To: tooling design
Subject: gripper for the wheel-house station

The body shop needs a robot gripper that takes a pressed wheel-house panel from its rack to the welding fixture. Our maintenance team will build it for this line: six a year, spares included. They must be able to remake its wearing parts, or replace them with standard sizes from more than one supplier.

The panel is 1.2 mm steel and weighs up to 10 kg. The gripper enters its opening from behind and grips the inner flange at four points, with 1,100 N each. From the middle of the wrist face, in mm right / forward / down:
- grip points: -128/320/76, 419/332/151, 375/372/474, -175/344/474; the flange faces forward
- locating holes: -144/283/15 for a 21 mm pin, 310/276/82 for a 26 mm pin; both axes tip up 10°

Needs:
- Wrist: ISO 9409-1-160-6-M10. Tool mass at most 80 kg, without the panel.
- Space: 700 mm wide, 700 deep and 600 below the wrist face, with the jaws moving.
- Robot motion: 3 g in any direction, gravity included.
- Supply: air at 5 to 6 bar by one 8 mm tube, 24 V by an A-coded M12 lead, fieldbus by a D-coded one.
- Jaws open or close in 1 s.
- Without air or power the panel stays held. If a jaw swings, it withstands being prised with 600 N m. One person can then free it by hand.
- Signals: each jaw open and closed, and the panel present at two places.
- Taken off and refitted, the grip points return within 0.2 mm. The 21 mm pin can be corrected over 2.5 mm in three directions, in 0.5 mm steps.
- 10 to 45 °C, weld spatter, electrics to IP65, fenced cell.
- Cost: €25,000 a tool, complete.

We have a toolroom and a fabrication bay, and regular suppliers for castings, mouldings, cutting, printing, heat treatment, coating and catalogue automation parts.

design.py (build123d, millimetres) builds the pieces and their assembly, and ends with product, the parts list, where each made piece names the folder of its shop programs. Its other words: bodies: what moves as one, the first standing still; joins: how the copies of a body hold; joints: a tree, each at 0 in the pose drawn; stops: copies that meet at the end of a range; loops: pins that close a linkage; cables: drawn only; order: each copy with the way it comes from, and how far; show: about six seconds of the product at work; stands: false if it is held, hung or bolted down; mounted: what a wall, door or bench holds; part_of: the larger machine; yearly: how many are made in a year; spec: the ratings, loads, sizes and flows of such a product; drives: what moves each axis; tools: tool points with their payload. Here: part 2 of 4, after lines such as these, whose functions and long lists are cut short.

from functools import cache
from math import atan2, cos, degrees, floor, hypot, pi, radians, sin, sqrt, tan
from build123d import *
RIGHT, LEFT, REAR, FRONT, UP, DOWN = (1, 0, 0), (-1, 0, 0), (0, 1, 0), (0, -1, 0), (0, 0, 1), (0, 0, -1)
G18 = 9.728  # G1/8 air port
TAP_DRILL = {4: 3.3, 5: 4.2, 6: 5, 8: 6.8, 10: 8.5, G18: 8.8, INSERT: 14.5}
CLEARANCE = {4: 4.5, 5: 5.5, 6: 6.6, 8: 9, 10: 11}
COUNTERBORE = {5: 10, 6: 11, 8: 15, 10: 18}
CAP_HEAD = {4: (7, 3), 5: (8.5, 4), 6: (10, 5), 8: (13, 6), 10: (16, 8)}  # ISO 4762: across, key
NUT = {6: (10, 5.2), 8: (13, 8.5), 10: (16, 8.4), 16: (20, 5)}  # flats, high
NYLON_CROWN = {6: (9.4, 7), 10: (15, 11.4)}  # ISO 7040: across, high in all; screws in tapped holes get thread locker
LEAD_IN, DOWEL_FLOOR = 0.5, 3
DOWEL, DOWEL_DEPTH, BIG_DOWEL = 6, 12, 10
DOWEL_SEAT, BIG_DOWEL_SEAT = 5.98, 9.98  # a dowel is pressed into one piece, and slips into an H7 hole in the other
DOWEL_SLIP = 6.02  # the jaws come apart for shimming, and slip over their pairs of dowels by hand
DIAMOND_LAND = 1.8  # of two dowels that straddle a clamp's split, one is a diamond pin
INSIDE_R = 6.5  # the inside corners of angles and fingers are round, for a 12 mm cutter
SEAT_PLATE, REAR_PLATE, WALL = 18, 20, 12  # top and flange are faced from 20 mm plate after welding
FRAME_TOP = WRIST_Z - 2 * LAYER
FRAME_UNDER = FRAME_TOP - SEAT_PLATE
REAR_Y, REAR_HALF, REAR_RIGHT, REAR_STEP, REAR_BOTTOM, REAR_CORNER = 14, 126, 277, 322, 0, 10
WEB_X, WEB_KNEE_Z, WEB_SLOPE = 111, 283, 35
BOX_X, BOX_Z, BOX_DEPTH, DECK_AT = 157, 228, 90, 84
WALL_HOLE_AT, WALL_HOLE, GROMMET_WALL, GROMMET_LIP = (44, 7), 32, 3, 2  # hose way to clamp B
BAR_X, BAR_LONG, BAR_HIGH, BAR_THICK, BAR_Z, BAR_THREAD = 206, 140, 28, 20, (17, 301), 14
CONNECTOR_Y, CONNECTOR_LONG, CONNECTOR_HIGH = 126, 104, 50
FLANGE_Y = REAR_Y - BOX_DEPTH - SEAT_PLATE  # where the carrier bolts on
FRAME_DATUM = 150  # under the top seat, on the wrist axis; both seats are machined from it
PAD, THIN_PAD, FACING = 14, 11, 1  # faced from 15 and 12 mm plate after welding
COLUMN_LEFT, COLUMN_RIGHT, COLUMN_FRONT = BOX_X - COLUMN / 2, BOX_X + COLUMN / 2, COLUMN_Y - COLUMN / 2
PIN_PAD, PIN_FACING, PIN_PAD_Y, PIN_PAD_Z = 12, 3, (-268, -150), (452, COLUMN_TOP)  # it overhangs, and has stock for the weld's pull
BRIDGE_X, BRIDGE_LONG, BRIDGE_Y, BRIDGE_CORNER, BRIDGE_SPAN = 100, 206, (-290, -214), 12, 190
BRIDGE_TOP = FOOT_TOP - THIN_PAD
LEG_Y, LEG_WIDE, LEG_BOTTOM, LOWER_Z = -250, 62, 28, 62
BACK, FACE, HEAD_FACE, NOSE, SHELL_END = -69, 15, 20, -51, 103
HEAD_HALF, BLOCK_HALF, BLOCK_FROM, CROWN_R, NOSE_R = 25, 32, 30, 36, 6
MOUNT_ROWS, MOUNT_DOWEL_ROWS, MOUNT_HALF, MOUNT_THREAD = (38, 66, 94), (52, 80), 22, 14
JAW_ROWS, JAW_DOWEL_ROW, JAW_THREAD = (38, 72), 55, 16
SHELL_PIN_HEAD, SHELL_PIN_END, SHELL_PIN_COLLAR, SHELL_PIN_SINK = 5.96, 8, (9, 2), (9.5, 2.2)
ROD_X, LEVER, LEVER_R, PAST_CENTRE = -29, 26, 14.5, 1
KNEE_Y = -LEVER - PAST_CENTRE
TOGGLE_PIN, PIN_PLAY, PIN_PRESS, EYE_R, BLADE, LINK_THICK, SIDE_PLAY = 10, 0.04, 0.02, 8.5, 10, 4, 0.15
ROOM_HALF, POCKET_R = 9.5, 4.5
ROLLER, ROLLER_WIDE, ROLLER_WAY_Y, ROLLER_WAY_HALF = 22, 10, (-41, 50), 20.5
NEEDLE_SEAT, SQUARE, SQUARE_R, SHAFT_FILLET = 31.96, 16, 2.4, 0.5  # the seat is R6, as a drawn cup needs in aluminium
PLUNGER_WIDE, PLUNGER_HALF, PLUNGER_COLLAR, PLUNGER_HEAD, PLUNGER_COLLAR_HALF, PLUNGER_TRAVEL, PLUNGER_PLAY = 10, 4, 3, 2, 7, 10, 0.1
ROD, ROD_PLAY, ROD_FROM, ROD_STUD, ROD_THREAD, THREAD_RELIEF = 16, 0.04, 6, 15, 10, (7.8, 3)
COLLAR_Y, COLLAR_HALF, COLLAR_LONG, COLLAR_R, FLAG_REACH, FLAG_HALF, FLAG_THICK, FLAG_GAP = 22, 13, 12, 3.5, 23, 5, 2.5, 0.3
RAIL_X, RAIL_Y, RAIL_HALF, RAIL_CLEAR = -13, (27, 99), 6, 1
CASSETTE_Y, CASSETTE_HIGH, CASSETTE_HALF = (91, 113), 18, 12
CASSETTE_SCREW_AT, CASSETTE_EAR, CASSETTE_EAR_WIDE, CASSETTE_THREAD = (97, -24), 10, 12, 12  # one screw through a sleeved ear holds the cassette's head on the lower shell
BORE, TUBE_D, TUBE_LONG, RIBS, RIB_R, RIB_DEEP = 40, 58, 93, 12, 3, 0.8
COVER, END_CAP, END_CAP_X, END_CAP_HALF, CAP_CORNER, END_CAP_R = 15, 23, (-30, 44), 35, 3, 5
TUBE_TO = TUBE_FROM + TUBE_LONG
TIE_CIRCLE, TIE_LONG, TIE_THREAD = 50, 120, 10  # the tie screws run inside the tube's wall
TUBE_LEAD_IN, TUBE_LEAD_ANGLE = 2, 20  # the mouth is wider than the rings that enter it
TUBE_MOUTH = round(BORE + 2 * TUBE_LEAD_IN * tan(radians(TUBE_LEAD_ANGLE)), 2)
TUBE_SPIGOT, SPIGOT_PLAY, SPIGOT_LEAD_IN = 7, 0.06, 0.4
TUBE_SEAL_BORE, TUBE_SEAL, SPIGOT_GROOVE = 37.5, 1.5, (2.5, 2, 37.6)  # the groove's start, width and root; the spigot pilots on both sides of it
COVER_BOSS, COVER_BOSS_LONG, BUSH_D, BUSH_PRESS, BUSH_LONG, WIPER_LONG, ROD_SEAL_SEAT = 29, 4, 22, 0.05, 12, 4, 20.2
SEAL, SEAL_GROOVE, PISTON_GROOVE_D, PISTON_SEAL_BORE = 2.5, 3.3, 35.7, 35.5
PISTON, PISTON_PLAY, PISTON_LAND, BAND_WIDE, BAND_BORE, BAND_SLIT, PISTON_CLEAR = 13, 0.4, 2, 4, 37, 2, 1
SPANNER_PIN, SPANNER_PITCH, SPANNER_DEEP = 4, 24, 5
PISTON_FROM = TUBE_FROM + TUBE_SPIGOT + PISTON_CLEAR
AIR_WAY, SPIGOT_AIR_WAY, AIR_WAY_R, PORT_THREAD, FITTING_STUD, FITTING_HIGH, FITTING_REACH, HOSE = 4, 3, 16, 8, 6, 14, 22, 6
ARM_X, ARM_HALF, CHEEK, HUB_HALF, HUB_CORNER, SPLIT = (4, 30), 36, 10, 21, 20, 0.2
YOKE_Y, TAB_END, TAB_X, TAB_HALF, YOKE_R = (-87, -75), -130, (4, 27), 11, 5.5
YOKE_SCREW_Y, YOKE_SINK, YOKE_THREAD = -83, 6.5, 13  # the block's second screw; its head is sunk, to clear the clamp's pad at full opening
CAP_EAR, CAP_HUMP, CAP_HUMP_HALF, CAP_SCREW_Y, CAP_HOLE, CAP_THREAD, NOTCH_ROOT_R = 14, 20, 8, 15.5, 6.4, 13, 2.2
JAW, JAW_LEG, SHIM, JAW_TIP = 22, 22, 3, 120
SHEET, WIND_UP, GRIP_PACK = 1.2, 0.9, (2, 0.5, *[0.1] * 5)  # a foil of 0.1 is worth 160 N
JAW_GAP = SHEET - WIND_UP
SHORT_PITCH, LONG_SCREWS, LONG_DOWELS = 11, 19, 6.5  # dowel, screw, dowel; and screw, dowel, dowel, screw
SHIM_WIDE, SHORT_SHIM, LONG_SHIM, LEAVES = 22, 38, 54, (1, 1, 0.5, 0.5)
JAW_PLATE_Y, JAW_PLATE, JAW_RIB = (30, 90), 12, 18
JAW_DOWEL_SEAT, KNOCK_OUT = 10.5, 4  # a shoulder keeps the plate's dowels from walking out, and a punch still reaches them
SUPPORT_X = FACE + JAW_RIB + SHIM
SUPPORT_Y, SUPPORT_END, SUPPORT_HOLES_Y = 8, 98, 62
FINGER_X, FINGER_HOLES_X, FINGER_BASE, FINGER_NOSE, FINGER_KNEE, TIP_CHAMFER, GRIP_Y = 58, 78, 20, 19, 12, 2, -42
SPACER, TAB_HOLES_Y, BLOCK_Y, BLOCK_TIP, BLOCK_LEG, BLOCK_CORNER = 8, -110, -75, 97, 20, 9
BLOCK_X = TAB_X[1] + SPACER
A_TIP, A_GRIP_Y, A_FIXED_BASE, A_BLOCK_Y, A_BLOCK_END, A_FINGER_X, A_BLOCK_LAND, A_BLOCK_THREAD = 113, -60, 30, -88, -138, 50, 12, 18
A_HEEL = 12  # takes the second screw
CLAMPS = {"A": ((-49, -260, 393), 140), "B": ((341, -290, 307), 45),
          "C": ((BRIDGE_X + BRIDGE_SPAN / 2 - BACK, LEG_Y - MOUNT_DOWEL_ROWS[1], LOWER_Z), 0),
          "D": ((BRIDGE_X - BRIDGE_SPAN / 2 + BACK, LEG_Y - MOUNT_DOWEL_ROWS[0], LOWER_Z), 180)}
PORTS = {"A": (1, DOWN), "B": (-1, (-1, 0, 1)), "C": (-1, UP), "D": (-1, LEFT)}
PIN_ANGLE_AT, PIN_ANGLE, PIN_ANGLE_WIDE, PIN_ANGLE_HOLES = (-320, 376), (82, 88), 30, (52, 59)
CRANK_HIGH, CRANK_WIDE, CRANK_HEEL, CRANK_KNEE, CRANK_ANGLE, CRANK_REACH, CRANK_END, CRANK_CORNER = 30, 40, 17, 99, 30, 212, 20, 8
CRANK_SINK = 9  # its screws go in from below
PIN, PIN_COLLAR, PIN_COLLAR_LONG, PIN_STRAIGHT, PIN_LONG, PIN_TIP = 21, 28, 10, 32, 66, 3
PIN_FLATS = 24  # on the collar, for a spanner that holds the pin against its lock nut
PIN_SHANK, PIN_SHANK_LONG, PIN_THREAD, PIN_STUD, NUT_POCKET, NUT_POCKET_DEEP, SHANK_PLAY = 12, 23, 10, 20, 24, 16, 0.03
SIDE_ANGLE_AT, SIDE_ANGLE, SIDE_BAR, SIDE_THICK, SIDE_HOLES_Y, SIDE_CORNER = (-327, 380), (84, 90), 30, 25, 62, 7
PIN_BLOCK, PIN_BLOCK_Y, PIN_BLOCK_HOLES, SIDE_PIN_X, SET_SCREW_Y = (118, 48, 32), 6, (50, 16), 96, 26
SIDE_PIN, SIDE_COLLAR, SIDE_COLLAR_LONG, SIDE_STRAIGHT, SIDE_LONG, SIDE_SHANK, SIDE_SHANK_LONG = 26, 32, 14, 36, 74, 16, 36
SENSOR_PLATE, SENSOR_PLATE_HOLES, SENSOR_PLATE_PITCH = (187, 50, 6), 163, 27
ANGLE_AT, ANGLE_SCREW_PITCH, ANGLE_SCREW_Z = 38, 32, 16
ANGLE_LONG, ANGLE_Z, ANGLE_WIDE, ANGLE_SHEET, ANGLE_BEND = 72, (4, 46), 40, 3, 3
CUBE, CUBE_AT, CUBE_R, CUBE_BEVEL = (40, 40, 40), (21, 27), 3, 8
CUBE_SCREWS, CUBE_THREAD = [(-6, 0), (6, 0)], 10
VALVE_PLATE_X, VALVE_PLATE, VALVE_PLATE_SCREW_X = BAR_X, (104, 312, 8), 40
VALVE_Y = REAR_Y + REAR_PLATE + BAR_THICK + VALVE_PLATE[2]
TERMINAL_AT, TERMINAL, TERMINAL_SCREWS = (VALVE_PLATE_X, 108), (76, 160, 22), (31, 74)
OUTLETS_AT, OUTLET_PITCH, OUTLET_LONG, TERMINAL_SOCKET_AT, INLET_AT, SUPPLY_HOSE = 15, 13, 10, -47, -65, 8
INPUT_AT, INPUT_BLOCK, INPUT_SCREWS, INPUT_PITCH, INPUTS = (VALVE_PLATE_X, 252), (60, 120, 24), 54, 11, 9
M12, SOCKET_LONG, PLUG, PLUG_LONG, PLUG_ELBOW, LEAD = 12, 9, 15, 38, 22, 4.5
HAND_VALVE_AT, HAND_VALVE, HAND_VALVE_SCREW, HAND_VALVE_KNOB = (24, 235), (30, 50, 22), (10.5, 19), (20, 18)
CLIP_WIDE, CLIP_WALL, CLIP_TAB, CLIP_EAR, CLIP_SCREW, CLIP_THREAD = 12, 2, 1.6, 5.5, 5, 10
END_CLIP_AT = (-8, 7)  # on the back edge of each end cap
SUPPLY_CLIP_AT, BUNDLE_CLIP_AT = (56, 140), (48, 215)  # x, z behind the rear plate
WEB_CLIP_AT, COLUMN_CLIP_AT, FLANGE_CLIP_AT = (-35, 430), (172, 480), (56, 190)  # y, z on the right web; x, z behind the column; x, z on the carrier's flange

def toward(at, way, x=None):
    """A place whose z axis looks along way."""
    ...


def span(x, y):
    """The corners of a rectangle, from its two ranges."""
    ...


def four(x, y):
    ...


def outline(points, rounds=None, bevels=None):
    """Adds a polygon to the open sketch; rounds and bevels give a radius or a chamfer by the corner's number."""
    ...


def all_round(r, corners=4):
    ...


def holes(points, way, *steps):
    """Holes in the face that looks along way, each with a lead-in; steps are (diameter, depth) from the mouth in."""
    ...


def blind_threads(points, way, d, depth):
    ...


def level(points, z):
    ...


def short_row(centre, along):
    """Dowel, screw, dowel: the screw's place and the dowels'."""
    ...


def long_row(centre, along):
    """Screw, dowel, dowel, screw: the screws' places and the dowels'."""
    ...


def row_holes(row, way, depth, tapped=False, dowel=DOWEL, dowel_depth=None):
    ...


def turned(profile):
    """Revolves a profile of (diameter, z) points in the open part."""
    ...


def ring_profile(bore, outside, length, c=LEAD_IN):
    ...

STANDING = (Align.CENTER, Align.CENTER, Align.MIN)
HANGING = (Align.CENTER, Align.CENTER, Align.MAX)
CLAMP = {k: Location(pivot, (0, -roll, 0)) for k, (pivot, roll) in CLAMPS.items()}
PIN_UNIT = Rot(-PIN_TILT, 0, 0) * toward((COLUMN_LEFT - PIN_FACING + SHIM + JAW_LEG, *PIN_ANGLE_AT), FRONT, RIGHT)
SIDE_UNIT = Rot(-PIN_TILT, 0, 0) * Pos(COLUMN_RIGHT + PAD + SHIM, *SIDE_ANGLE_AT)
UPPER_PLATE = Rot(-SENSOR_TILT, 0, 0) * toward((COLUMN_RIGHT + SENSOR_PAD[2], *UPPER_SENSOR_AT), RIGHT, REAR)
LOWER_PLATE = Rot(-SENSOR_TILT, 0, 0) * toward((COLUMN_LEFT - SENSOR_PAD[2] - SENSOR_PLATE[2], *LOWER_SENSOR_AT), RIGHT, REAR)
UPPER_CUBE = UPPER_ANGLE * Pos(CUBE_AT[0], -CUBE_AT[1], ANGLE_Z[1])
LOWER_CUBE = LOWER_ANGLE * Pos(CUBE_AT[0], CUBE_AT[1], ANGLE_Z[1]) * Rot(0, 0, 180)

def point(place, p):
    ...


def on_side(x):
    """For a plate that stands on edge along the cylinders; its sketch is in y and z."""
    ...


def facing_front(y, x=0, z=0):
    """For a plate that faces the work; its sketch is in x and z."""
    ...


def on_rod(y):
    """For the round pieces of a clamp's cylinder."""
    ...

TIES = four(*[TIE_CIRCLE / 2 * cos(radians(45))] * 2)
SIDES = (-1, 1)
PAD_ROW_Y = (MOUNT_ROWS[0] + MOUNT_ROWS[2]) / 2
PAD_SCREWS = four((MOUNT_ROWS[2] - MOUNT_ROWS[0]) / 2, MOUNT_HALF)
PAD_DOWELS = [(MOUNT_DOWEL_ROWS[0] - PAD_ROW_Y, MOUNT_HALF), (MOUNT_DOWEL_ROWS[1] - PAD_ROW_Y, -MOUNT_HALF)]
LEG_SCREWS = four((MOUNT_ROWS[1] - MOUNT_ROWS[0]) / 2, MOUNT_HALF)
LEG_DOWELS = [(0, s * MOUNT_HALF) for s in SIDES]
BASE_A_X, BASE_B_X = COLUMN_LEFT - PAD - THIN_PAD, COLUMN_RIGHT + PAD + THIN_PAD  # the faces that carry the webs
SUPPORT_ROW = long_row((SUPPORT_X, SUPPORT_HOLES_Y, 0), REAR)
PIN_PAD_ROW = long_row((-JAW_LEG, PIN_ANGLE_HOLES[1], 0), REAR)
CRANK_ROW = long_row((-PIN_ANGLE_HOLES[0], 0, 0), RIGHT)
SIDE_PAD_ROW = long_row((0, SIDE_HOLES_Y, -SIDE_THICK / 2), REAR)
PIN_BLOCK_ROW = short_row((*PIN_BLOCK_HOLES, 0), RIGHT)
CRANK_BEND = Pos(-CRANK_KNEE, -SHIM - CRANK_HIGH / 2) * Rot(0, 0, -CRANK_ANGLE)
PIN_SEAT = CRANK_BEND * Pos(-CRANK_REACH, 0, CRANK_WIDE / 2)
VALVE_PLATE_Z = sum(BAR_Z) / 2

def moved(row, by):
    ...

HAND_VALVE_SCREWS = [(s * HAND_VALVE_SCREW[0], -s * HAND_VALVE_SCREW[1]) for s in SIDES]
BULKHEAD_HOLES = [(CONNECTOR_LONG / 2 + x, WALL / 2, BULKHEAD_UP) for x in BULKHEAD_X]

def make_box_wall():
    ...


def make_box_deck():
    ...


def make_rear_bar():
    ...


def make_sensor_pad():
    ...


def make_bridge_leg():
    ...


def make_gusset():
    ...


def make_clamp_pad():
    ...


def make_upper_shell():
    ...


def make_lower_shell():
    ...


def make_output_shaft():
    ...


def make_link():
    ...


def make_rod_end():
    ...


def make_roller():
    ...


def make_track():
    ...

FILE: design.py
def make_plunger():
    across, end, wall = (-PLUNGER_WIDE / 2, PLUNGER_WIDE / 2), -PLUNGER_TRAVEL - PLUNGER_HEAD, ROLLER_WAY_Y[0] - NOSE
    with BuildPart() as plunger:  # the toggle's stop; a knock on its head frees the clamp. Its origin lies in the nose's face
        with BuildSketch():
            outline(span(across, (end, KNEE_Y - EYE_R - NOSE)))
        extrude(amount=PLUNGER_HALF, both=True)
        with BuildSketch():
            outline(span(across, (end, -PLUNGER_TRAVEL)))
            outline(span(across, (wall, wall + PLUNGER_COLLAR)))
        extrude(amount=PLUNGER_COLLAR_HALF, both=True)
    return plunger.part


COLLAR_SCREW_Z = (COLLAR_LONG - FLAG_THICK) / 2


def make_flag_collar():
    with BuildPart() as collar:  # its flag runs in the cassette's slot
        with BuildSketch():
            half = [(-COLLAR_HALF, COLLAR_HALF), (COLLAR_HALF, COLLAR_HALF), (COLLAR_HALF, FLAG_HALF), (FLAG_REACH, FLAG_HALF)]
            outline([*half, *[(x, -y) for x, y in half[::-1]]], rounds=dict.fromkeys((0, 1, 2, 5, 6, 7), COLLAR_R))
        extrude(amount=COLLAR_LONG)
        with BuildSketch():
            outline(span((COLLAR_HALF, FLAG_REACH), (-COLLAR_HALF, COLLAR_HALF)))
        extrude(amount=COLLAR_LONG - FLAG_THICK, mode=Mode.SUBTRACT)
        holes([(0, 0, 0)], DOWN, (ROD, COLLAR_LONG))
        holes([(COLLAR_HALF, 0, COLLAR_SCREW_Z)], RIGHT, (5, COLLAR_HALF))
    return collar.part


# ================================================================ toggle clamp: cylinder
ROD_LONG = PISTON_FROM - ROD_FROM
BAND_FROM = PISTON - PISTON_LAND - BAND_WIDE
PISTON_GROOVING = [(PISTON_LAND, SEAL_GROOVE, PISTON_GROOVE_D), (BAND_FROM - 0.1, BAND_WIDE + 0.2, BAND_BORE)]  # start, width, root
END_CLIP_HOLE = (END_CAP_X[0], -END_CLIP_AT[0], END_CLIP_AT[1])
TIE_SINK = TUBE_TO + END_CAP - (SHELL_END - TIE_THREAD + 2 + TIE_LONG)


def make_piston_rod():
    (root, relief), d = THREAD_RELIEF, ROD - ROD_PLAY
    with BuildPart() as rod:
        turned([(0, -ROD_STUD), (ROD_THREAD - 2, -ROD_STUD), (ROD_THREAD, 1 - ROD_STUD), (ROD_THREAD, -relief), (root, -relief), (root, 0),
                (ROD - 1, 0), (d, 1), (d, ROD_LONG - 1), (ROD - 1, ROD_LONG), (root, ROD_LONG), (root, ROD_LONG + relief),
                (ROD_THREAD, ROD_LONG + relief), (ROD_THREAD, ROD_LONG + PISTON - 1), (ROD_THREAD - 2, ROD_LONG + PISTON), (0, ROD_LONG + PISTON)])
    return rod.part


def ring_groove(z, wide, root):
    """Round a piston or a spigot, from z upward, or downward if wide is negative."""
    with BuildSketch(Plane.XY.offset(z)) as ring:
        Circle(BORE / 2)
        Circle(root / 2, mode=Mode.SUBTRACT)
    extrude(ring.sketch, amount=wide, mode=Mode.SUBTRACT)


def make_piston():
    outside = BORE - PISTON_PLAY
    with BuildPart() as piston:
        turned(ring_profile(ROD_THREAD, outside, PISTON))
        for groove in PISTON_GROOVING:
            ring_groove(*groove)
        holes([(0, s * SPANNER_PITCH / 2, PISTON) for s in SIDES], UP, (SPANNER_PIN, SPANNER_DEEP))  # for a pin spanner
    return piston.part


def make_cylinder_tube():
    with BuildPart() as tube:
        turned([(TUBE_MOUTH, 0), (TUBE_D, 0), (TUBE_D, TUBE_LONG), (TUBE_MOUTH, TUBE_LONG), (BORE, TUBE_LONG - TUBE_LEAD_IN), (BORE, TUBE_LEAD_IN)])
        with BuildSketch():
            with PolarLocations(TUBE_D / 2 + RIB_R - RIB_DEEP, RIBS):
                Circle(RIB_R)
            with Locations(*TIES):
                Circle(CLEARANCE[5] / 2)
        extrude(amount=TUBE_LONG, mode=Mode.SUBTRACT)
    return tube.part


def spigot(z, d, length):
    """A short pilot on the face at z, with a lead-in."""
    tip, c = z + length, SPIGOT_LEAD_IN
    turned([(0, z), (d, z), (d, tip - c * length / abs(length)), (d - 2 * c, tip), (0, tip)])


def tube_spigot(z, way):
    """It centres the tube, and carries the tube's seal."""
    start, wide, root = SPIGOT_GROOVE
    spigot(z, BORE - SPIGOT_PLAY, way * TUBE_SPIGOT)
    ring_groove(z + way * start, way * wide, root)


def make_cylinder_cover():
    half = ROD_X - BACK
    with BuildPart() as cover:
        with BuildSketch():
            outline(span((-half, half), (-BLOCK_HALF, BLOCK_HALF)), bevels=all_round(1))
        extrude(amount=COVER)
        tube_spigot(COVER, 1)
        spigot(0, COVER_BOSS, -COVER_BOSS_LONG)
        seat = WIPER_LONG + BUSH_LONG
        holes([(0, 0, -COVER_BOSS_LONG)], DOWN, (BUSH_D, seat), (ROD_SEAL_SEAT, seat + SEAL_GROOVE), (ROD + 0.5, COVER_BOSS_LONG + COVER + TUBE_SPIGOT))
        holes(level(TIES, COVER), UP, (CLEARANCE[5], COVER))
        holes([(0, -BLOCK_HALF, COVER / 2)], FRONT, (G18, PORT_THREAD), (TAP_DRILL[G18], PORT_THREAD + 3), (AIR_WAY, BLOCK_HALF - AIR_WAY_R + 2))
        holes([(0, -AIR_WAY_R, COVER + TUBE_SPIGOT)], UP, (SPIGOT_AIR_WAY, TUBE_SPIGOT + COVER / 2))
    return cover.part


def make_end_cap():
    with BuildPart() as cap:
        with BuildSketch():
            outline(span(END_CAP_X, (-END_CAP_HALF, END_CAP_HALF)), rounds=all_round(END_CAP_R))
        extrude(amount=END_CAP)
        tube_spigot(0, -1)
        through = END_CAP + TUBE_SPIGOT
        holes(level(TIES, END_CAP), UP, (COUNTERBORE[5], TIE_SINK), (CLEARANCE[5], END_CAP))
        holes([(0, 0, END_CAP)], UP, (8, through))
        holes([(-AIR_WAY_R, 0, END_CAP)], UP, (G18, PORT_THREAD), (TAP_DRILL[G18], PORT_THREAD + 3), (SPIGOT_AIR_WAY, through))
        blind_threads([END_CLIP_HOLE], LEFT, CLIP_SCREW, CLIP_THREAD)
    return cap.part


# ================================================================ toggle clamp: arm and jaws
CHEEK_Z = ARM_HALF - CHEEK / 2


def square_notch():
    """Takes the shaft's square, standing on its corner, out of the open sketch."""
    RectangleRounded(SQUARE, SQUARE, NOTCH_ROOT_R, rotation=45, mode=Mode.SUBTRACT)


def make_swing_arm():
    inside = ARM_HALF - CHEEK
    with BuildPart() as arm:
        with BuildSketch():
            outline([(SPLIT, HUB_HALF), (SPLIT, -HUB_HALF), (ARM_X[0], -2 * HUB_HALF), (TAB_X[0], TAB_END),
                     (TAB_X[1], TAB_END), (TAB_X[1], YOKE_Y[1]), (ARM_X[1], -2 * HUB_HALF), (ARM_X[1], 0), (HUB_CORNER, HUB_HALF)])
            square_notch()
        extrude(amount=ARM_HALF, both=True)
        with BuildSketch(Plane.YZ):  # the fork, and the tab that carries the finger
            half = [(HUB_HALF, ARM_HALF), (YOKE_Y[0], ARM_HALF), (YOKE_Y[0], TAB_HALF), (TAB_END, TAB_HALF)]
            outline([*half, *[(y, -z) for y, z in half[::-1]], (HUB_HALF, -inside), (YOKE_Y[1], -inside), (YOKE_Y[1], inside), (HUB_HALF, inside)],
                    rounds=dict.fromkeys((2, 5, 9, 10), YOKE_R), bevels={1: 3, 6: 3})
        extrude(amount=ARM_X[1], mode=Mode.INTERSECT)
        blind_threads([(SPLIT, y, z) for y, z in four(CAP_SCREW_Y, CHEEK_Z)], LEFT, 6, CAP_THREAD)
        row_holes(short_row((TAB_X[1], TAB_HOLES_Y, 0), REAR), RIGHT, TAB_X[1] - TAB_X[0], dowel=DOWEL_SEAT)
        holes([(TAB_X[0], YOKE_SCREW_Y, 0)], LEFT, (COUNTERBORE[6], YOKE_SINK), (CLEARANCE[6], TAB_X[1] - TAB_X[0]))
    return arm.part


def make_arm_cap():
    with BuildPart() as cap:  # the hump between the screws' heads bridges the notch
        with BuildSketch():
            half = [(-SPLIT, HUB_HALF), (-CAP_EAR, HUB_HALF), (-CAP_EAR, CAP_HUMP_HALF), (-CAP_HUMP, CAP_HUMP_HALF)]
            outline([*half, *[(x, -y) for x, y in half[::-1]]], rounds=dict.fromkeys((2, 5), NOTCH_ROOT_R), bevels={3: 1, 4: 1})
            square_notch()
        extrude(amount=CHEEK / 2, both=True)
        holes([(-CAP_EAR, s * CAP_SCREW_Y, 0) for s in SIDES], LEFT, (CAP_HOLE, CAP_EAR - SPLIT))
    return cap.part


def make_jaw_plate():
    with BuildPart() as plate:  # lies on the clamp's face: x along the cylinder, z outward
        with BuildSketch():
            outline(span(JAW_PLATE_Y, (-BLOCK_HALF, BLOCK_HALF)), bevels=all_round(CAP_CORNER))
        extrude(amount=JAW_PLATE)
        with BuildSketch():
            outline(span(JAW_PLATE_Y, (-JAW / 2, JAW / 2)))
        extrude(amount=JAW_RIB)
        holes([(y, s * MOUNT_HALF, JAW_PLATE) for y in JAW_ROWS for s in SIDES], UP, (CLEARANCE[8], JAW_PLATE))
        holes([(JAW_DOWEL_ROW, s * MOUNT_HALF, 0) for s in SIDES], DOWN, (DOWEL_SEAT, JAW_DOWEL_SEAT), (KNOCK_OUT, JAW_PLATE))
        row_holes(long_row((SUPPORT_HOLES_Y, 0, JAW_RIB), RIGHT), UP, JAW_RIB, tapped=True, dowel=DOWEL_SLIP)
    return plate.part


def make_jaw_support():
    x, y = SUPPORT_X + JAW_LEG, SUPPORT_Y + JAW_LEG
    with BuildPart() as support:
        with BuildSketch():
            outline([(SUPPORT_X, SUPPORT_Y), (JAW_TIP, SUPPORT_Y), (JAW_TIP, y), (x, y), (x, SUPPORT_END), (SUPPORT_X, SUPPORT_END)], rounds={3: INSIDE_R})
        extrude(amount=JAW / 2, both=True)
        row_holes(SUPPORT_ROW, LEFT, JAW_LEG, dowel=DOWEL_SEAT)
        row_holes(short_row((FINGER_HOLES_X, SUPPORT_Y, 0), RIGHT), FRONT, JAW_LEG + INSIDE_R, dowel=DOWEL_SEAT)
    return support.part


def finger(heel, tip, seat, base, grip, knee):
    """An L that stands on the face at y = seat and touches the sheet at y = grip."""
    out = 1 if grip > seat else -1
    top, nose = seat + out * base, tip - FINGER_NOSE
    with BuildSketch() as shape:
        outline([(heel, seat), (tip, seat), (tip, grip), (nose, grip), (nose, top), (heel, top)],
                rounds={4: min(INSIDE_R, abs(grip - top) - TIP_CHAMFER - 0.5)}, bevels={1: knee, 2: TIP_CHAMFER, 3: TIP_CHAMFER})
    extrude(shape.sketch, amount=JAW / 2, both=True)
    row_holes(short_row((FINGER_HOLES_X, seat, 0), RIGHT), (0, -out, 0), base + INSIDE_R, tapped=True, dowel=DOWEL_SLIP)


def make_fixed_finger():
    with BuildPart() as piece:
        finger(FINGER_X, JAW_TIP, SUPPORT_Y - SHIM, FINGER_BASE, GRIP_Y, 1)
    return piece.part


def make_moving_finger():
    with BuildPart() as piece:
        finger(FINGER_X, JAW_TIP, BLOCK_Y + SHIM, FINGER_BASE, GRIP_Y - JAW_GAP, FINGER_KNEE)
    return piece.part


def make_long_finger():
    with BuildPart() as piece:
        finger(A_FINGER_X, A_TIP, SUPPORT_Y - SHIM, A_FIXED_BASE, A_GRIP_Y, TIP_CHAMFER)
    return piece.part


def make_short_finger():
    with BuildPart() as piece:
        finger(A_FINGER_X, A_TIP, A_BLOCK_Y + SHIM, FINGER_BASE - 4, A_GRIP_Y - JAW_GAP, 2 * TIP_CHAMFER)
    return piece.part


def make_arm_block():
    x, y = BLOCK_X + BLOCK_LEG, BLOCK_Y - JAW_LEG
    with BuildPart() as block:
        with BuildSketch():
            outline([(BLOCK_X, TAB_END), (x, TAB_END), (x, y), (BLOCK_TIP, y), (BLOCK_TIP, BLOCK_Y), (BLOCK_X, BLOCK_Y)], rounds={2: INSIDE_R}, bevels={1: BLOCK_CORNER / 2})
        extrude(amount=JAW / 2, both=True)
        row_holes(short_row((BLOCK_X, TAB_HOLES_Y, 0), REAR), LEFT, BLOCK_LEG, tapped=True, dowel=DOWEL_SLIP, dowel_depth=DOWEL_DEPTH)
        blind_threads([(BLOCK_X, YOKE_SCREW_Y, 0)], LEFT, 6, YOKE_THREAD)
        row_holes(short_row((FINGER_HOLES_X, BLOCK_Y, 0), RIGHT), REAR, JAW_LEG, dowel=DOWEL_SEAT)
    return block.part


def make_wedge_block():
    with BuildPart() as block:
        with BuildSketch():
            outline([(BLOCK_X, A_BLOCK_END), (BLOCK_X + A_BLOCK_LAND, A_BLOCK_END), (FINGER_HOLES_X - SHORT_PITCH, A_BLOCK_Y - JAW_LEG),
                     (FINGER_HOLES_X + SHORT_PITCH, A_BLOCK_Y - JAW_LEG), (BLOCK_TIP, A_BLOCK_Y - A_BLOCK_LAND), (BLOCK_TIP, A_BLOCK_Y),
                     (BLOCK_X + A_HEEL, A_BLOCK_Y), (BLOCK_X + A_HEEL, YOKE_Y[1]), (BLOCK_X, YOKE_Y[1])], rounds={2: INSIDE_R, 6: INSIDE_R})
        extrude(amount=JAW / 2, both=True)
        screws, dowels = short_row((BLOCK_X, TAB_HOLES_Y, 0), REAR)
        blind_threads(screws, LEFT, 8, A_BLOCK_THREAD)
        holes(dowels, LEFT, (DOWEL_SLIP, DOWEL_DEPTH))
        holes([(BLOCK_X, YOKE_SCREW_Y, 0)], LEFT, (6, A_HEEL + INSIDE_R))
        row_holes(short_row((FINGER_HOLES_X, A_BLOCK_Y, 0), RIGHT), REAR, JAW_LEG, dowel=DOWEL_SEAT, dowel_depth=DOWEL_DEPTH)
    return block.part


def shim(length, row, thick):
    """Open slots let it slide in without taking the block off."""
    with BuildSketch() as shape:
        RectangleRounded(length, SHIM_WIDE, 1)
        for points, wide in zip(row, (CLEARANCE[8], CLEARANCE[6])):
            with Locations(*[p + Vector(0, SHIM_WIDE / 2) for p in points]):
                SlotCenterToCenter(SHIM_WIDE, wide, rotation=90, mode=Mode.SUBTRACT)
    extrude(shape.sketch, amount=thick)


def make_short_shim():
    with BuildPart() as piece:
        shim(SHORT_SHIM, short_row((0, 0, 0), RIGHT), SHIM)
    return piece.part


def make_long_shim():
    with BuildPart() as piece:
        shim(LONG_SHIM, long_row((0, 0, 0), RIGHT), SHIM)
    return piece.part


def leaf(length, row, thick):
    """One of a pack that sets a locating pin or a grip; it is threaded on the dowels, and can't drop out."""
    with BuildSketch() as shape:
        RectangleRounded(length, SHIM_WIDE, 1)
        for points, d in zip(row((0, 0, 0), RIGHT), (CLEARANCE[8], CLEARANCE[6])):
            with Locations(*points):
                Circle(d / 2, mode=Mode.SUBTRACT)
    extrude(shape.sketch, amount=thick)


def make_thick_leaf():
    with BuildPart() as piece:
        leaf(LONG_SHIM, long_row, max(LEAVES))
    return piece.part


def make_thin_leaf():
    with BuildPart() as piece:
        leaf(LONG_SHIM, long_row, min(LEAVES))
    return piece.part


def make_grip_shim():
    with BuildPart() as piece:
        leaf(SHORT_SHIM, short_row, max(GRIP_PACK))
    return piece.part


def make_grip_leaf():
    with BuildPart() as piece:
        leaf(SHORT_SHIM, short_row, GRIP_PACK[1])
    return piece.part


def make_grip_foil():
    with BuildPart() as piece:
        leaf(SHORT_SHIM, short_row, min(GRIP_PACK))
    return piece.part


def make_arm_spacer():
    with BuildPart() as spacer:
        with BuildSketch():
            outline(span((TAB_END - TAB_HOLES_Y, YOKE_Y[1] - TAB_HOLES_Y), (-SHIM_WIDE / 2, SHIM_WIDE / 2)))
        extrude(amount=SPACER)
        screws, dowels = short_row((0, 0, SPACER), RIGHT)
        holes(screws, UP, (CLEARANCE[8], SPACER))
        holes([*dowels, (YOKE_SCREW_Y - TAB_HOLES_Y, 0, SPACER)], UP, (CLEARANCE[6], SPACER))
    return spacer.part


# ================================================================ locating pins
def make_pin_angle():
    wide, high = PIN_ANGLE
    with BuildPart() as angle:
        with BuildSketch():
            outline([(-wide, 0), (0, 0), (0, high), (-JAW_LEG, high), (-JAW_LEG, JAW_LEG), (-wide, JAW_LEG)], rounds={4: INSIDE_R})
        extrude(amount=PIN_ANGLE_WIDE / 2, both=True)
        row_holes(moved(PIN_PAD_ROW, (JAW_LEG, 0, 0)), RIGHT, JAW_LEG, tapped=True, dowel=DOWEL_SEAT)
        row_holes(CRANK_ROW, FRONT, JAW_LEG, tapped=True, dowel=DOWEL_SEAT)
    return angle.part


def make_cranked_arm():
    half, mitre = CRANK_HIGH / 2, CRANK_HIGH / 2 * tan(radians(CRANK_ANGLE / 2))
    tip = [tuple(point(CRANK_BEND, (-CRANK_REACH - CRANK_END, y, 0)))[:2] for y in (half, -half)]
    with BuildPart() as arm:
        with BuildSketch():
            outline([(-CRANK_HEEL, -SHIM - CRANK_HIGH), (-CRANK_HEEL, -SHIM), (mitre - CRANK_KNEE, -SHIM), *tip, (-mitre - CRANK_KNEE, -SHIM - CRANK_HIGH)],
                    rounds={2: 2 * INSIDE_R, 5: 2 * INSIDE_R}, bevels={3: CRANK_CORNER, 4: CRANK_CORNER})
        extrude(amount=CRANK_WIDE / 2, both=True)
        holes(moved(CRANK_ROW, (0, -SHIM - CRANK_HIGH, 0))[0], FRONT, (COUNTERBORE[8], CRANK_SINK), (CLEARANCE[8], CRANK_HIGH))
        holes(moved(CRANK_ROW, (0, -SHIM, 0))[1], REAR, (DOWEL, DOWEL_DEPTH + SHIM))  # the dowels stay off the floor with every shim out
        holes([point(PIN_SEAT, (0, 0, -CRANK_WIDE))], DOWN, (NUT_POCKET, NUT_POCKET_DEEP), (PIN_SHANK, CRANK_WIDE))
    return arm.part

def pin_nose(d, collar, collar_long, straight, length):
    """Collar, the land that fits the sheet's hole, and an ogive that finds it."""
    with BuildSketch(Plane.XZ) as section:
        with BuildLine():
            Polyline((PIN_TIP / 2, length), (0, length), (0, 0), (collar / 2, 0), (collar / 2, collar_long - 1), (collar / 2 - 1, collar_long), (d / 2, collar_long), (d / 2, straight))
            TangentArc((d / 2, straight), (PIN_TIP / 2, length), tangent=(0, 1))
        make_face()
    revolve(section.sketch, axis=Axis.Z)


def make_locating_pin():
    shank, end, (root, relief) = PIN_SHANK - SHANK_PLAY, -PIN_SHANK_LONG - PIN_STUD, THREAD_RELIEF
    with BuildPart() as pin:
        pin_nose(PIN, PIN_COLLAR, PIN_COLLAR_LONG, PIN_STRAIGHT, PIN_LONG)
        turned([(0, 0), (shank, 0), (shank, LEAD_IN - PIN_SHANK_LONG), (shank - 1, -PIN_SHANK_LONG), (root, -PIN_SHANK_LONG), (root, -PIN_SHANK_LONG - relief),
                (PIN_THREAD, -PIN_SHANK_LONG - relief), (PIN_THREAD, end + 1), (PIN_THREAD - 2, end), (0, end)])
        with Locations(*[(0, s * (PIN_FLATS + PIN_COLLAR) / 2) for s in SIDES]):
            Box(PIN_COLLAR, PIN_COLLAR, PIN_COLLAR_LONG, align=STANDING, mode=Mode.SUBTRACT)
    return pin.part


def make_side_angle():
    wide, long = SIDE_ANGLE
    with BuildPart() as angle:
        with BuildSketch():
            outline([(0, 0), (wide, 0), (wide, SIDE_BAR), (JAW_LEG, SIDE_BAR), (JAW_LEG, long), (0, long)], rounds={3: INSIDE_R}, bevels={1: 2, 2: SIDE_CORNER})
        extrude(amount=-SIDE_THICK)
        row_holes(SIDE_PAD_ROW, LEFT, JAW_LEG, dowel=DOWEL_SEAT)
        row_holes(PIN_BLOCK_ROW, UP, SIDE_THICK, dowel=DOWEL_SEAT)
    return angle.part


def make_pin_block():
    long, deep, high = PIN_BLOCK
    with BuildPart() as block:
        with BuildSketch():
            outline(span((0, long), (PIN_BLOCK_Y, PIN_BLOCK_Y + deep)))
        extrude(amount=high)
        row_holes(PIN_BLOCK_ROW, DOWN, high, tapped=True)
        holes([(SIDE_PIN_X, PIN_BLOCK_Y, high / 2)], FRONT, (SIDE_SHANK, deep))
        holes([(long, PIN_BLOCK_Y + SET_SCREW_Y, high / 2)], RIGHT, (8, long - SIDE_PIN_X - SIDE_SHANK / 4))
    return block.part


def make_side_pin():
    shank = SIDE_SHANK - SHANK_PLAY
    with BuildPart() as pin:
        pin_nose(SIDE_PIN, SIDE_COLLAR, SIDE_COLLAR_LONG, SIDE_STRAIGHT, SIDE_LONG)
        turned([(0, 0), (shank, 0), (shank, 1 - SIDE_SHANK_LONG), (shank - 2, -SIDE_SHANK_LONG), (0, -SIDE_SHANK_LONG)])
    return pin.part


# ================================================================ sensor mounts and valve plate
PLATE_SCREWS = [(SENSOR_PLATE_HOLES, SENSOR_PLATE[1] / 2 + s * SENSOR_PLATE_PITCH / 2) for s in SIDES]
ANGLE_SCREWS = [(ANGLE_AT + s * ANGLE_SCREW_PITCH / 2, ANGLE_SCREW_Z) for s in SIDES]
CUBE_HOLES = [(CUBE_AT[0] + x, s * CUBE_AT[1]) for x, _ in CUBE_SCREWS for s in SIDES]
VALVE_PLATE_SCREWS = four(VALVE_PLATE_SCREW_X, (BAR_Z[1] - BAR_Z[0]) / 2)
VALVE_SEAT = toward((VALVE_PLATE_X, VALVE_Y, VALVE_PLATE_Z), REAR, LEFT)
TERMINAL_SEAT = VALVE_SEAT * Pos(VALVE_PLATE_X - TERMINAL_AT[0], TERMINAL_AT[1] - VALVE_PLATE_Z)
INPUT_SEAT = VALVE_SEAT * Pos(VALVE_PLATE_X - INPUT_AT[0], INPUT_AT[1] - VALVE_PLATE_Z)
HAND_VALVE_SEAT = toward((HAND_VALVE_AT[0], REAR_Y + REAR_PLATE, HAND_VALVE_AT[1]), REAR, LEFT)


def make_sensor_plate():
    with BuildPart() as plate:
        with BuildSketch():
            outline(span((0, SENSOR_PLATE[0]), (0, SENSOR_PLATE[1])), rounds=all_round(2))
            for points, d in ((PLATE_SCREWS, 8), (ANGLE_SCREWS, 6)):
                with Locations(*points):
                    Circle(CLEARANCE[d] / 2, mode=Mode.SUBTRACT)
        extrude(amount=SENSOR_PLATE[2])
    return plate.part


def make_sensor_angle():
    (low, top), t = ANGLE_Z, ANGLE_SHEET
    with BuildPart() as angle:  # holes at both ends of the shelf suit either side of the column
        with BuildSketch(Plane.XZ):
            outline([(0, low), (t, low), (t, top - t), (ANGLE_WIDE, top - t), (ANGLE_WIDE, top), (0, top)], rounds={2: ANGLE_BEND, 5: ANGLE_BEND + t})
        extrude(amount=ANGLE_LONG / 2, both=True)
        with Locations(*[toward((0, x - ANGLE_AT, z), RIGHT) for x, z in ANGLE_SCREWS]):
            Hole(CLEARANCE[6] / 2, t)
        with Locations(*level(CUBE_HOLES, top)):
            Hole(CLEARANCE[4] / 2, t)
    return angle.part


def make_valve_plate():
    wide, high, thick = VALVE_PLATE
    with BuildPart() as plate:
        with BuildSketch():
            RectangleRounded(wide, high, 5)
        extrude(amount=-thick)
        holes(level(VALVE_PLATE_SCREWS, 0), UP, (CLEARANCE[8], thick))
        local = VALVE_SEAT.inverse()
        holes([point(local * TERMINAL_SEAT, p) for p in four(*TERMINAL_SCREWS)] + [point(local * INPUT_SEAT, (0, s * INPUT_SCREWS)) for s in SIDES], UP, (4, thick))
    return plate.part


# ================================================================ bought parts
@cache
def make_screw(d, length):
    head, key = CAP_HEAD[d]
    with BuildPart() as screw:  # ISO 4762
        turned([(0, -length), (d - 1.2, -length), (d, 0.6 - length), (d, 0), (head, 0), (head, 0.9 * d), (head - 0.2 * d, d), (0, d)])
        with BuildSketch(Plane.XY.offset(d)):
            RegularPolygon(key / 2, 6, major_radius=False)
        extrude(amount=-0.55 * d, mode=Mode.SUBTRACT)
    return screw.part


@cache
def make_set_screw(d, length):
    with BuildPart() as screw:  # ISO 4026
        turned([(0, -length), (d - 1.2, -length), (d, 0.6 - length), (d, 0), (0, 0)])
        with BuildSketch():
            RegularPolygon(d / 4, 6, major_radius=False)
        extrude(amount=-d / 2, mode=Mode.SUBTRACT)
    return screw.part


@cache
def make_dowel(d, length):
    with BuildPart() as pin:  # ISO 2338
        Cylinder(d / 2, length, align=STANDING)
        chamfer(pin.edges().filter_by(GeomType.CIRCLE), 0.6)
    return pin.part


@cache
def make_diamond_pin(length):
    with BuildPart() as pin:  # its lower half is round, for pressing; the upper half bears on two lands, along x
        add(make_dowel(DOWEL, length))
        with BuildSketch(Plane.XY.offset(length / 2)):
            Circle(DOWEL)
            RegularPolygon((DOWEL + DIAMOND_LAND) / 2, 4, mode=Mode.SUBTRACT)
            with Locations(*[(0, s * (DOWEL - DIAMOND_LAND / 2)) for s in SIDES]):
                Rectangle(DOWEL, DOWEL)
        extrude(amount=length / 2, mode=Mode.SUBTRACT)
    return pin.part


@cache
def make_shell_pin():
    across, thick = SHELL_PIN_COLLAR
    with BuildPart() as pin:  # diamond head, collar and shank; its origin lies on top of the collar
        with Locations((0, 0, -SHELL_PIN_END)):
            add(make_diamond_pin(2 * SHELL_PIN_END))
        Cylinder(SHELL_PIN_HEAD / 2, SHELL_PIN_END, align=STANDING, mode=Mode.INTERSECT)
        Cylinder(across / 2, thick, align=HANGING)
        with Locations((0, 0, -thick - SHELL_PIN_END)):
            add(make_dowel(DOWEL, thick + SHELL_PIN_END))
    return pin.part


@cache
def make_nut(d):
    flats, high = NUT[d]
    with BuildPart() as nut:
        with BuildSketch():
            RegularPolygon(flats / 2, 6, major_radius=False)
            Circle(d / 2, mode=Mode.SUBTRACT)
        extrude(amount=high)
        if d in NYLON_CROWN:
            across, top = NYLON_CROWN[d]
            turned([(d, high), (across, high), (0.85 * across, top), (d, top)])
    return nut.part


@cache
def make_sleeve(bore, outside, length):
    """Washers, shim rings, bushes, inserts, needle bearings, wipers and bands."""
    with BuildPart() as sleeve:
        with BuildSketch():
            Circle(outside / 2)
            Circle(bore / 2, mode=Mode.SUBTRACT)
        extrude(amount=length)
    return sleeve.part


@cache
def make_o_ring(bore, cord):
    with BuildPart() as ring:
        Torus((bore + cord) / 2, cord / 2)
    return ring.part


def make_grommet(hole, wall):
    bore, lip, half = hole - 2 * GROMMET_WALL, hole + 2 * GROMMET_LIP, wall / 2
    with BuildPart() as grommet:
        turned([(bore, -half - GROMMET_LIP), (lip, -half - GROMMET_LIP), (lip, -half), (hole, -half),
                (hole, half), (lip, half), (lip, half + GROMMET_LIP), (bore, half + GROMMET_LIP)])
    return grommet.part


def clip_eye(bore):
    """The middle of a clip's eye, beside its screw and over its seat."""
    return bore / 2 + CLIP_WALL + CLIP_EAR, bore / 2 + CLIP_WALL


@cache
def make_clip(bore):
    with BuildPart() as clip:  # its screw stands at the origin, and what it holds runs along x
        with BuildSketch(Plane.YZ):
            outline(span((-CLIP_EAR, clip_eye(bore)[0]), (0, CLIP_TAB)))
            with Locations(clip_eye(bore)):
                Circle(bore / 2 + CLIP_WALL)
                Circle(bore / 2, mode=Mode.SUBTRACT)
        extrude(amount=CLIP_WIDE / 2, both=True)
        Cylinder(CLEARANCE[CLIP_SCREW] / 2, CLIP_TAB, align=STANDING, mode=Mode.SUBTRACT)
    return clip.part


def make_wear_band():
    with BuildPart() as band:  # slit, so that it opens over the piston
        add(make_sleeve(BAND_BORE, BORE - SPIGOT_PLAY, BAND_WIDE))
        Box(BORE, BAND_SLIT, BAND_WIDE, align=(Align.MIN, Align.CENTER, Align.MIN), mode=Mode.SUBTRACT)
    return band.part


def make_cassette():
    gap, socket_x = PLUNGER_PLAY, FACE + CASSETTE_HIGH / 2
    with BuildPart() as cassette:  # a rail with two inductive switches, and a head with LEDs and an M12 socket
        with BuildSketch():
            outline(span((RAIL_X, FACE), (RAIL_Y[0] + gap, RAIL_Y[1] - gap)))
        extrude(amount=RAIL_HALF, both=True)
        with BuildSketch():  # the flag's way: the 'closed' switch lies in its front wall; the 'open' one in its floor, and slides to suit the opening
            outline(span((RAIL_X, ROD_X + FLAG_REACH + RAIL_CLEAR), (COLLAR_Y + COLLAR_LONG - FLAG_THICK - FLAG_GAP, RAIL_Y[1])))
        extrude(amount=RAIL_HALF, both=True, mode=Mode.SUBTRACT)
        with BuildSketch():
            outline(span((FACE, FACE + CASSETTE_HIGH), CASSETTE_Y), bevels={1: 4})
        extrude(amount=CASSETTE_HALF, both=True)
        with BuildSketch(Plane.YZ.offset(FACE)):  # the ear for its screw
            SlotCenterPoint((CASSETTE_SCREW_AT[0], -CASSETTE_HALF), CASSETTE_SCREW_AT, CASSETTE_EAR_WIDE)
            with Locations(CASSETTE_SCREW_AT):
                Circle(CLEARANCE[5] / 2, mode=Mode.SUBTRACT)
        extrude(amount=CASSETTE_EAR)
        with Locations(toward((socket_x, CASSETTE_Y[1], 0), REAR)):
            Cylinder(M12 / 2, SOCKET_LONG, align=STANDING)
    return cassette.part


def make_elbow():
    with BuildPart() as elbow:  # G1/8 banjo with a throttle screw; the tube leaves along x
        Cylinder(G18 / 2, FITTING_STUD, align=HANGING)
        with BuildSketch():
            RegularPolygon(6.5, 6, major_radius=False)
        extrude(amount=5)
        Cylinder(6.5, FITTING_HIGH + 7, align=STANDING)
        Cylinder(3.5, FITTING_HIGH + 12, align=STANDING)
        with Locations(toward((0, 0, FITTING_HIGH), RIGHT)):
            Cylinder(5.5, FITTING_REACH, align=STANDING)
            Cylinder(HOSE / 2, FITTING_REACH, align=STANDING, mode=Mode.SUBTRACT)
        with Locations((0, 0, -FITTING_STUD)):
            Cylinder(AIR_WAY / 2, FITTING_STUD + FITTING_HIGH, align=STANDING, mode=Mode.SUBTRACT)
    return elbow.part


@cache
def make_plug(angled=False):
    with BuildPart() as plug:  # keyed M12 plug with its knurled nut
        Cylinder(PLUG / 2, 13, align=STANDING)
        Cylinder(PLUG / 2 - 1, PLUG_ELBOW + 5 if angled else PLUG_LONG - 10, align=STANDING)
        with Locations(toward((0, 0, PLUG_ELBOW), RIGHT) if angled else Pos(0, 0, PLUG_LONG - PLUG_ELBOW)):
            Cylinder(4.5, PLUG_ELBOW, align=STANDING)
        Cylinder(M12 / 2, SOCKET_LONG, align=STANDING, mode=Mode.SUBTRACT)
    return plug.part


def make_part_sensor():
    with BuildPart() as sensor:  # inductive cube; it looks along -y
        Box(*CUBE, align=STANDING)
        chamfer(sensor.faces().sort_by(Axis.Y)[-1].edges(), CUBE_BEVEL)
        fillet(sensor.edges().filter_by(Axis.Y), CUBE_R)
        with Locations(toward((0, CUBE[1] / 2, CUBE[2] / 2), REAR)):
            Cylinder(M12 / 2, SOCKET_LONG, align=STANDING)
        with Locations(*CUBE_SCREWS):
            Hole(2, CUBE_THREAD)
    return sensor.part


OUTLETS = [(TERMINAL[0] / 2 + OUTLET_LONG, OUTLETS_AT + (k - 3.5) * OUTLET_PITCH, TERMINAL[2] / 2) for k in range(8)]
INLET, TERMINAL_SOCKET = (OUTLETS[0][0], INLET_AT, TERMINAL[2] / 2), (TERMINAL[0] / 2, TERMINAL_SOCKET_AT, TERMINAL[2] / 2)
INPUT_SOCKETS = [((k % 2 - 0.5) * INPUT_BLOCK[0] / 2, (k - (INPUTS - 1) / 2) * INPUT_PITCH, INPUT_BLOCK[2]) for k in range(INPUTS)]


def make_valve_terminal():
    wide, long, high = TERMINAL
    with BuildPart() as terminal:  # manifold with four bistable 5/2 valves, eight outlets, an inlet and a silencer
        Box(*TERMINAL, align=STANDING)
        with Locations((0, OUTLETS_AT, high)), GridLocations(0, 2 * OUTLET_PITCH, 1, 4):
            Box(wide - 6, 2 * OUTLET_PITCH - 8, 18, align=STANDING)
        with Locations(*[toward(p, LEFT) for p in OUTLETS]):
            Cylinder(5.5, OUTLET_LONG, align=STANDING)
            Cylinder(HOSE / 2, OUTLET_LONG, align=STANDING, mode=Mode.SUBTRACT)
        with Locations(toward(INLET, LEFT)):
            Cylinder(7, OUTLET_LONG, align=STANDING)
            Cylinder(SUPPLY_HOSE / 2, OUTLET_LONG, align=STANDING, mode=Mode.SUBTRACT)
        with Locations(toward((0, -long / 2, high / 2), FRONT)):
            Cylinder(7, 2 * OUTLET_LONG, align=STANDING)
        with Locations(toward(TERMINAL_SOCKET, RIGHT)):
            Cylinder(M12 / 2, SOCKET_LONG, align=STANDING)
        with Locations(*four(*TERMINAL_SCREWS)):
            Hole(CLEARANCE[4] / 2, high)
    return terminal.part


def make_input_block():
    with BuildPart() as block:  # six input sockets, one for the valves, bus and 24 V
        Box(*INPUT_BLOCK, align=STANDING)
        fillet(block.edges().filter_by(Axis.Z), 6)
        with Locations(*INPUT_SOCKETS):
            Cylinder(M12 / 2, SOCKET_LONG, align=STANDING)
        with Locations(*[(0, s * INPUT_SCREWS) for s in SIDES]):
            Hole(CLEARANCE[4] / 2, INPUT_BLOCK[2])
    return block.part


LOWER_PORT, UPPER_PORT = [(0, s * (HAND_VALVE[1] / 2 + OUTLET_LONG), HAND_VALVE[2] / 2) for s in SIDES]


def make_hand_valve():
    (wide, _, high), (across, tall) = HAND_VALVE, HAND_VALVE_KNOB
    with BuildPart() as valve:  # air comes in at the top; shut, it vents the lower port through a silencer, and a padlock holds the knob
        Box(*HAND_VALVE, align=STANDING)
        with Locations(toward(LOWER_PORT, REAR), toward(UPPER_PORT, FRONT)):
            Cylinder(7, OUTLET_LONG, align=STANDING)
            Cylinder(SUPPLY_HOSE / 2, OUTLET_LONG, align=STANDING, mode=Mode.SUBTRACT)
        with Locations(toward((wide / 2, 0, high / 2), RIGHT)):
            Cylinder(5, OUTLET_LONG, align=STANDING)
        with Locations((0, 0, high)):
            Cylinder(across / 2, tall, align=STANDING)
        with Locations(toward((0, 0, high + 2 * tall / 3), RIGHT)):
            Cylinder(3.5, wide, mode=Mode.SUBTRACT)
        with Locations(*HAND_VALVE_SCREWS):
            Hole(CLEARANCE[4] / 2, high)
    return valve.part


BULKHEAD_LONG = WALL + 8


def make_bulkhead(bore=0):
    with BuildPart() as bulkhead:  # M16 feed-through with a 12 mm spigot at each end
        with BuildSketch():
            RegularPolygon(10, 6, major_radius=False)
        extrude(amount=5)
        Cylinder(8, BULKHEAD_LONG, align=HANGING)
        with Locations((0, 0, -BULKHEAD_LONG - SOCKET_LONG)):
            Cylinder(M12 / 2, BULKHEAD_LONG + 2 * SOCKET_LONG + 5, align=STANDING)
        if bore:
            Hole(bore / 2)
    return bulkhead.part


# ================================================================ assembly
def in_clamps(*places, of="ABCD"):
    """The same places in each clamp."""
    return [CLAMP[k] * p for k in of for p in places]


def seats(points, way, place=Location(), lift=0):
    """Places for screws or dowels that look along way, lift above their points."""
    return [place * toward(Vector(p) + Vector(way) * lift, way) for p in points]


def diamond_seat(place, pair, z, way, sunk=10):
    """For a diamond pin in the second of two holes, pressed in up to z and pointing along way; its lands lie across the line between the holes."""
    (x0, y0), (x, y) = pair
    return place * toward(Vector(x, y, z) - Vector(way) * sunk, way, (y - y0, x0 - x, 0))


def pack(place, leaves=LEAVES):
    """The leaves of a shim pack, thick ones first."""
    return [place * Pos(0, 0, sum(leaves[:k])) for k in range(len(leaves))]


def finger_rows(k):
    """A clamp's two finger seats: on the support and on the arm's block."""
    return [short_row((FINGER_HOLES_X, y, 0), RIGHT) for y in (SUPPORT_Y, A_BLOCK_Y if k == "A" else BLOCK_Y)]


def down_from(x, z, turn=0):
    """For a flat bar that starts at x, z on the rear plate and runs down, or turned so far to the right."""
    return facing_front(REAR_Y, x, z) * Rot(0, 0, turn - 90)


CLAMP_PAD = toward((BACK - PAD, PAD_ROW_Y, 0), RIGHT, REAR)
LEGS = [toward((BRIDGE_X + s * (BRIDGE_SPAN / 2 - PAD), LEG_Y, LOWER_Z), (s, 0, 0), (0, s, 0)) for s in (1, -1)]
MOUNTS = [(CLAMP[k] * CLAMP_PAD, PAD_SCREWS, PAD_DOWELS) for k in "AB"] + [(leg, LEG_SCREWS, LEG_DOWELS) for leg in LEGS]
# A weldment is machined as a whole, on a fixture, from one datum: that point, what it is, and the places of the plates that get a seat
WELDMENTS = {
    "frame": ((0, 0, FRAME_TOP - FRAME_DATUM), f"the wrist axis {FRAME_DATUM} under the top seat", {"Frame top": Pos(0, 0, FRAME_UNDER), "Frame flange": facing_front(REAR_Y - BOX_DEPTH, BOX_X, BOX_Z)}),
    "carrier": ((BOX_X, FLANGE_Y, BOX_Z), "the middle of the flange's seat",
                {"Carrier flange": toward((BOX_X, FLANGE_Y - PAD, BOX_Z), REAR, LEFT), "Foot": Pos(0, 0, BRIDGE_TOP), "Pad A": on_side(COLUMN_LEFT - PAD),
                 "Pad B": on_side(COLUMN_RIGHT), "Pin pad": on_side(COLUMN_LEFT - PIN_FACING - PIN_PAD), "Side pad": on_side(COLUMN_RIGHT)}),
    "bridge": ((BRIDGE_X, LEG_Y, BRIDGE_TOP), "midway between the legs in the top seat", {"Bridge top": Pos(0, 0, BRIDGE_TOP - SEAT_PLATE), "Bridge leg": LEGS[0]}),
    **{f"bracket {k}": (point(CLAMP[k], (BACK, PAD_ROW_Y, 0)), "the middle of the clamp's seat", {f"Base {k}": on_side(x), f"Clamp pad {k}": CLAMP[k] * CLAMP_PAD})
       for k, x in (("A", BASE_A_X), ("B", BASE_B_X - THIN_PAD))}}
SEATED = {name: place for _, _, plates in WELDMENTS.values() for name, place in plates.items()}
CONNECTOR_PLACE = Pos(-CONNECTOR_LONG / 2, CONNECTOR_Y, FRAME_UNDER - CONNECTOR_HIGH)
COVERS = [CLAMP[k] * on_rod(SHELL_END) * Rot(0, 0, 90 - 90 * side) for k, (side, _) in PORTS.items()]
FRONT_ELBOW = {k: CLAMP[k] * toward((ROD_X, SHELL_END + COVER / 2, side * BLOCK_HALF), (0, 0, side), REAR) for k, (side, _) in PORTS.items()}
REAR_ELBOW = {k: CLAMP[k] * toward((ROD_X - AIR_WAY_R, TUBE_TO + END_CAP, 0), REAR, way) for k, (_, way) in PORTS.items()}
END_CLIP = {k: CLAMP[k] * on_rod(TUBE_TO) * toward(END_CLIP_HOLE, LEFT, (0, 0, -side)) for k, (side, _) in PORTS.items()}  # its eye lies toward the port
SUPPLY_CLIP_SEAT, BUNDLE_CLIP_SEAT = (toward((x, REAR_Y + REAR_PLATE, z), REAR, way) for (x, z), way in ((SUPPLY_CLIP_AT, DOWN), (BUNDLE_CLIP_AT, UP)))
LEAD_CLIP_SEATS = [toward((WEB_X + WALL / 2, *WEB_CLIP_AT), RIGHT, FRONT), toward((COLUMN_CLIP_AT[0], FLANGE_Y - PAD, COLUMN_CLIP_AT[1]), REAR, RIGHT),
                   toward((FLANGE_CLIP_AT[0], FLANGE_Y - PAD, FLANGE_CLIP_AT[1]), FRONT, DOWN)]
CLIP_SEATS = [*END_CLIP.values(), SUPPLY_CLIP_SEAT, BUNDLE_CLIP_SEAT, *LEAD_CLIP_SEATS]
STRAIGHT_PLUGS = [*in_clamps(toward((FACE + CASSETTE_HIGH / 2, CASSETTE_Y[1], 0), REAR)),
                *[cube * toward((0, CUBE[1] / 2, CUBE[2] / 2), REAR) for cube in (UPPER_CUBE, LOWER_CUBE)], TERMINAL_SEAT * toward(TERMINAL_SOCKET, RIGHT)]
BULKHEADS = [CONNECTOR_PLACE * toward(p, REAR, RIGHT) for p in BULKHEAD_HOLES]
ANGLED_PLUGS = [*[INPUT_SEAT * Pos(p) for p in INPUT_SOCKETS], *[b * toward((0, 0, -BULKHEAD_LONG), DOWN, REAR) for b in BULKHEADS[1:]]]
BUS_ENDS = (INPUTS - 1, INPUTS + 1)  # which of them end the bus lead
TAB_ROW = short_row((TAB_X[1], TAB_HOLES_Y, 0), REAR)
PIN_PACKS = [pack(PIN_UNIT * toward((-JAW_LEG, PIN_ANGLE_HOLES[1], 0), LEFT, REAR)), pack(PIN_UNIT * toward((-PIN_ANGLE_HOLES[0], 0, 0), FRONT, RIGHT))]
GRIP_PACKS = [pack(CLAMP[k] * toward(finger_rows(k)[1][0][0], REAR, RIGHT), GRIP_PACK) for k in CLAMPS]
JAW_DOWELS = [(JAW_DOWEL_ROW, s * MOUNT_HALF) for s in SIDES]
SIDE_PIN_SEAT = SIDE_UNIT * toward((SIDE_PIN_X, PIN_BLOCK_Y, SHIM + PIN_BLOCK[2] / 2), FRONT, RIGHT)
ANGLE_SEATS = seats(ANGLE_SCREWS, UP, UPPER_PLATE, SENSOR_PLATE[2] + ANGLE_SHEET) + seats(ANGLE_SCREWS, UP, LOWER_PLATE, SENSOR_PLATE[2])
KNEE = Pos(ROD_X, KNEE_Y)
ROLLERS = in_clamps(KNEE * Pos(0, 0, -ROOM_HALF - ROLLER_WIDE), KNEE * Pos(0, 0, ROOM_HALF))
TUBE_SEAL_AT = SPIGOT_GROOVE[0] + SPIGOT_GROOVE[1] / 2
LINK_TURN = degrees(atan2(PAST_CENTRE, -ROD_X))

if __name__ == "__main__":
    upper_shell, lower_shell, shaft, link, rod_end, roller = make_upper_shell(), make_lower_shell(), make_output_shaft(), make_link(), make_rod_end(), make_roller()
    track, plunger, rod, piston, tube = make_track(), make_plunger(), make_piston_rod(), make_piston(), make_cylinder_tube()
    cover, end_cap, arm, arm_cap, spacer = make_cylinder_cover(), make_end_cap(), make_swing_arm(), make_arm_cap(), make_arm_spacer()
    jaw_plate, support, arm_block, fixed_finger, moving_finger = make_jaw_plate(), make_jaw_support(), make_arm_block(), make_fixed_finger(), make_moving_finger()
    short_shim, long_shim, thick_leaf, thin_leaf = make_short_shim(), make_long_shim(), make_thick_leaf(), make_thin_leaf()
    grip_shim, grip_leaf, grip_foil = make_grip_shim(), make_grip_leaf(), make_grip_foil()
    wall, deck, bar, leg, gusset, clamp_pad = make_box_wall(), make_box_deck(), make_rear_bar(), make_bridge_leg(), make_gusset(), make_clamp_pad()
    sensor_pad, sensor_plate, sensor_angle, sensor = make_sensor_pad(), make_sensor_plate(), make_sensor_angle(), make_part_sensor()
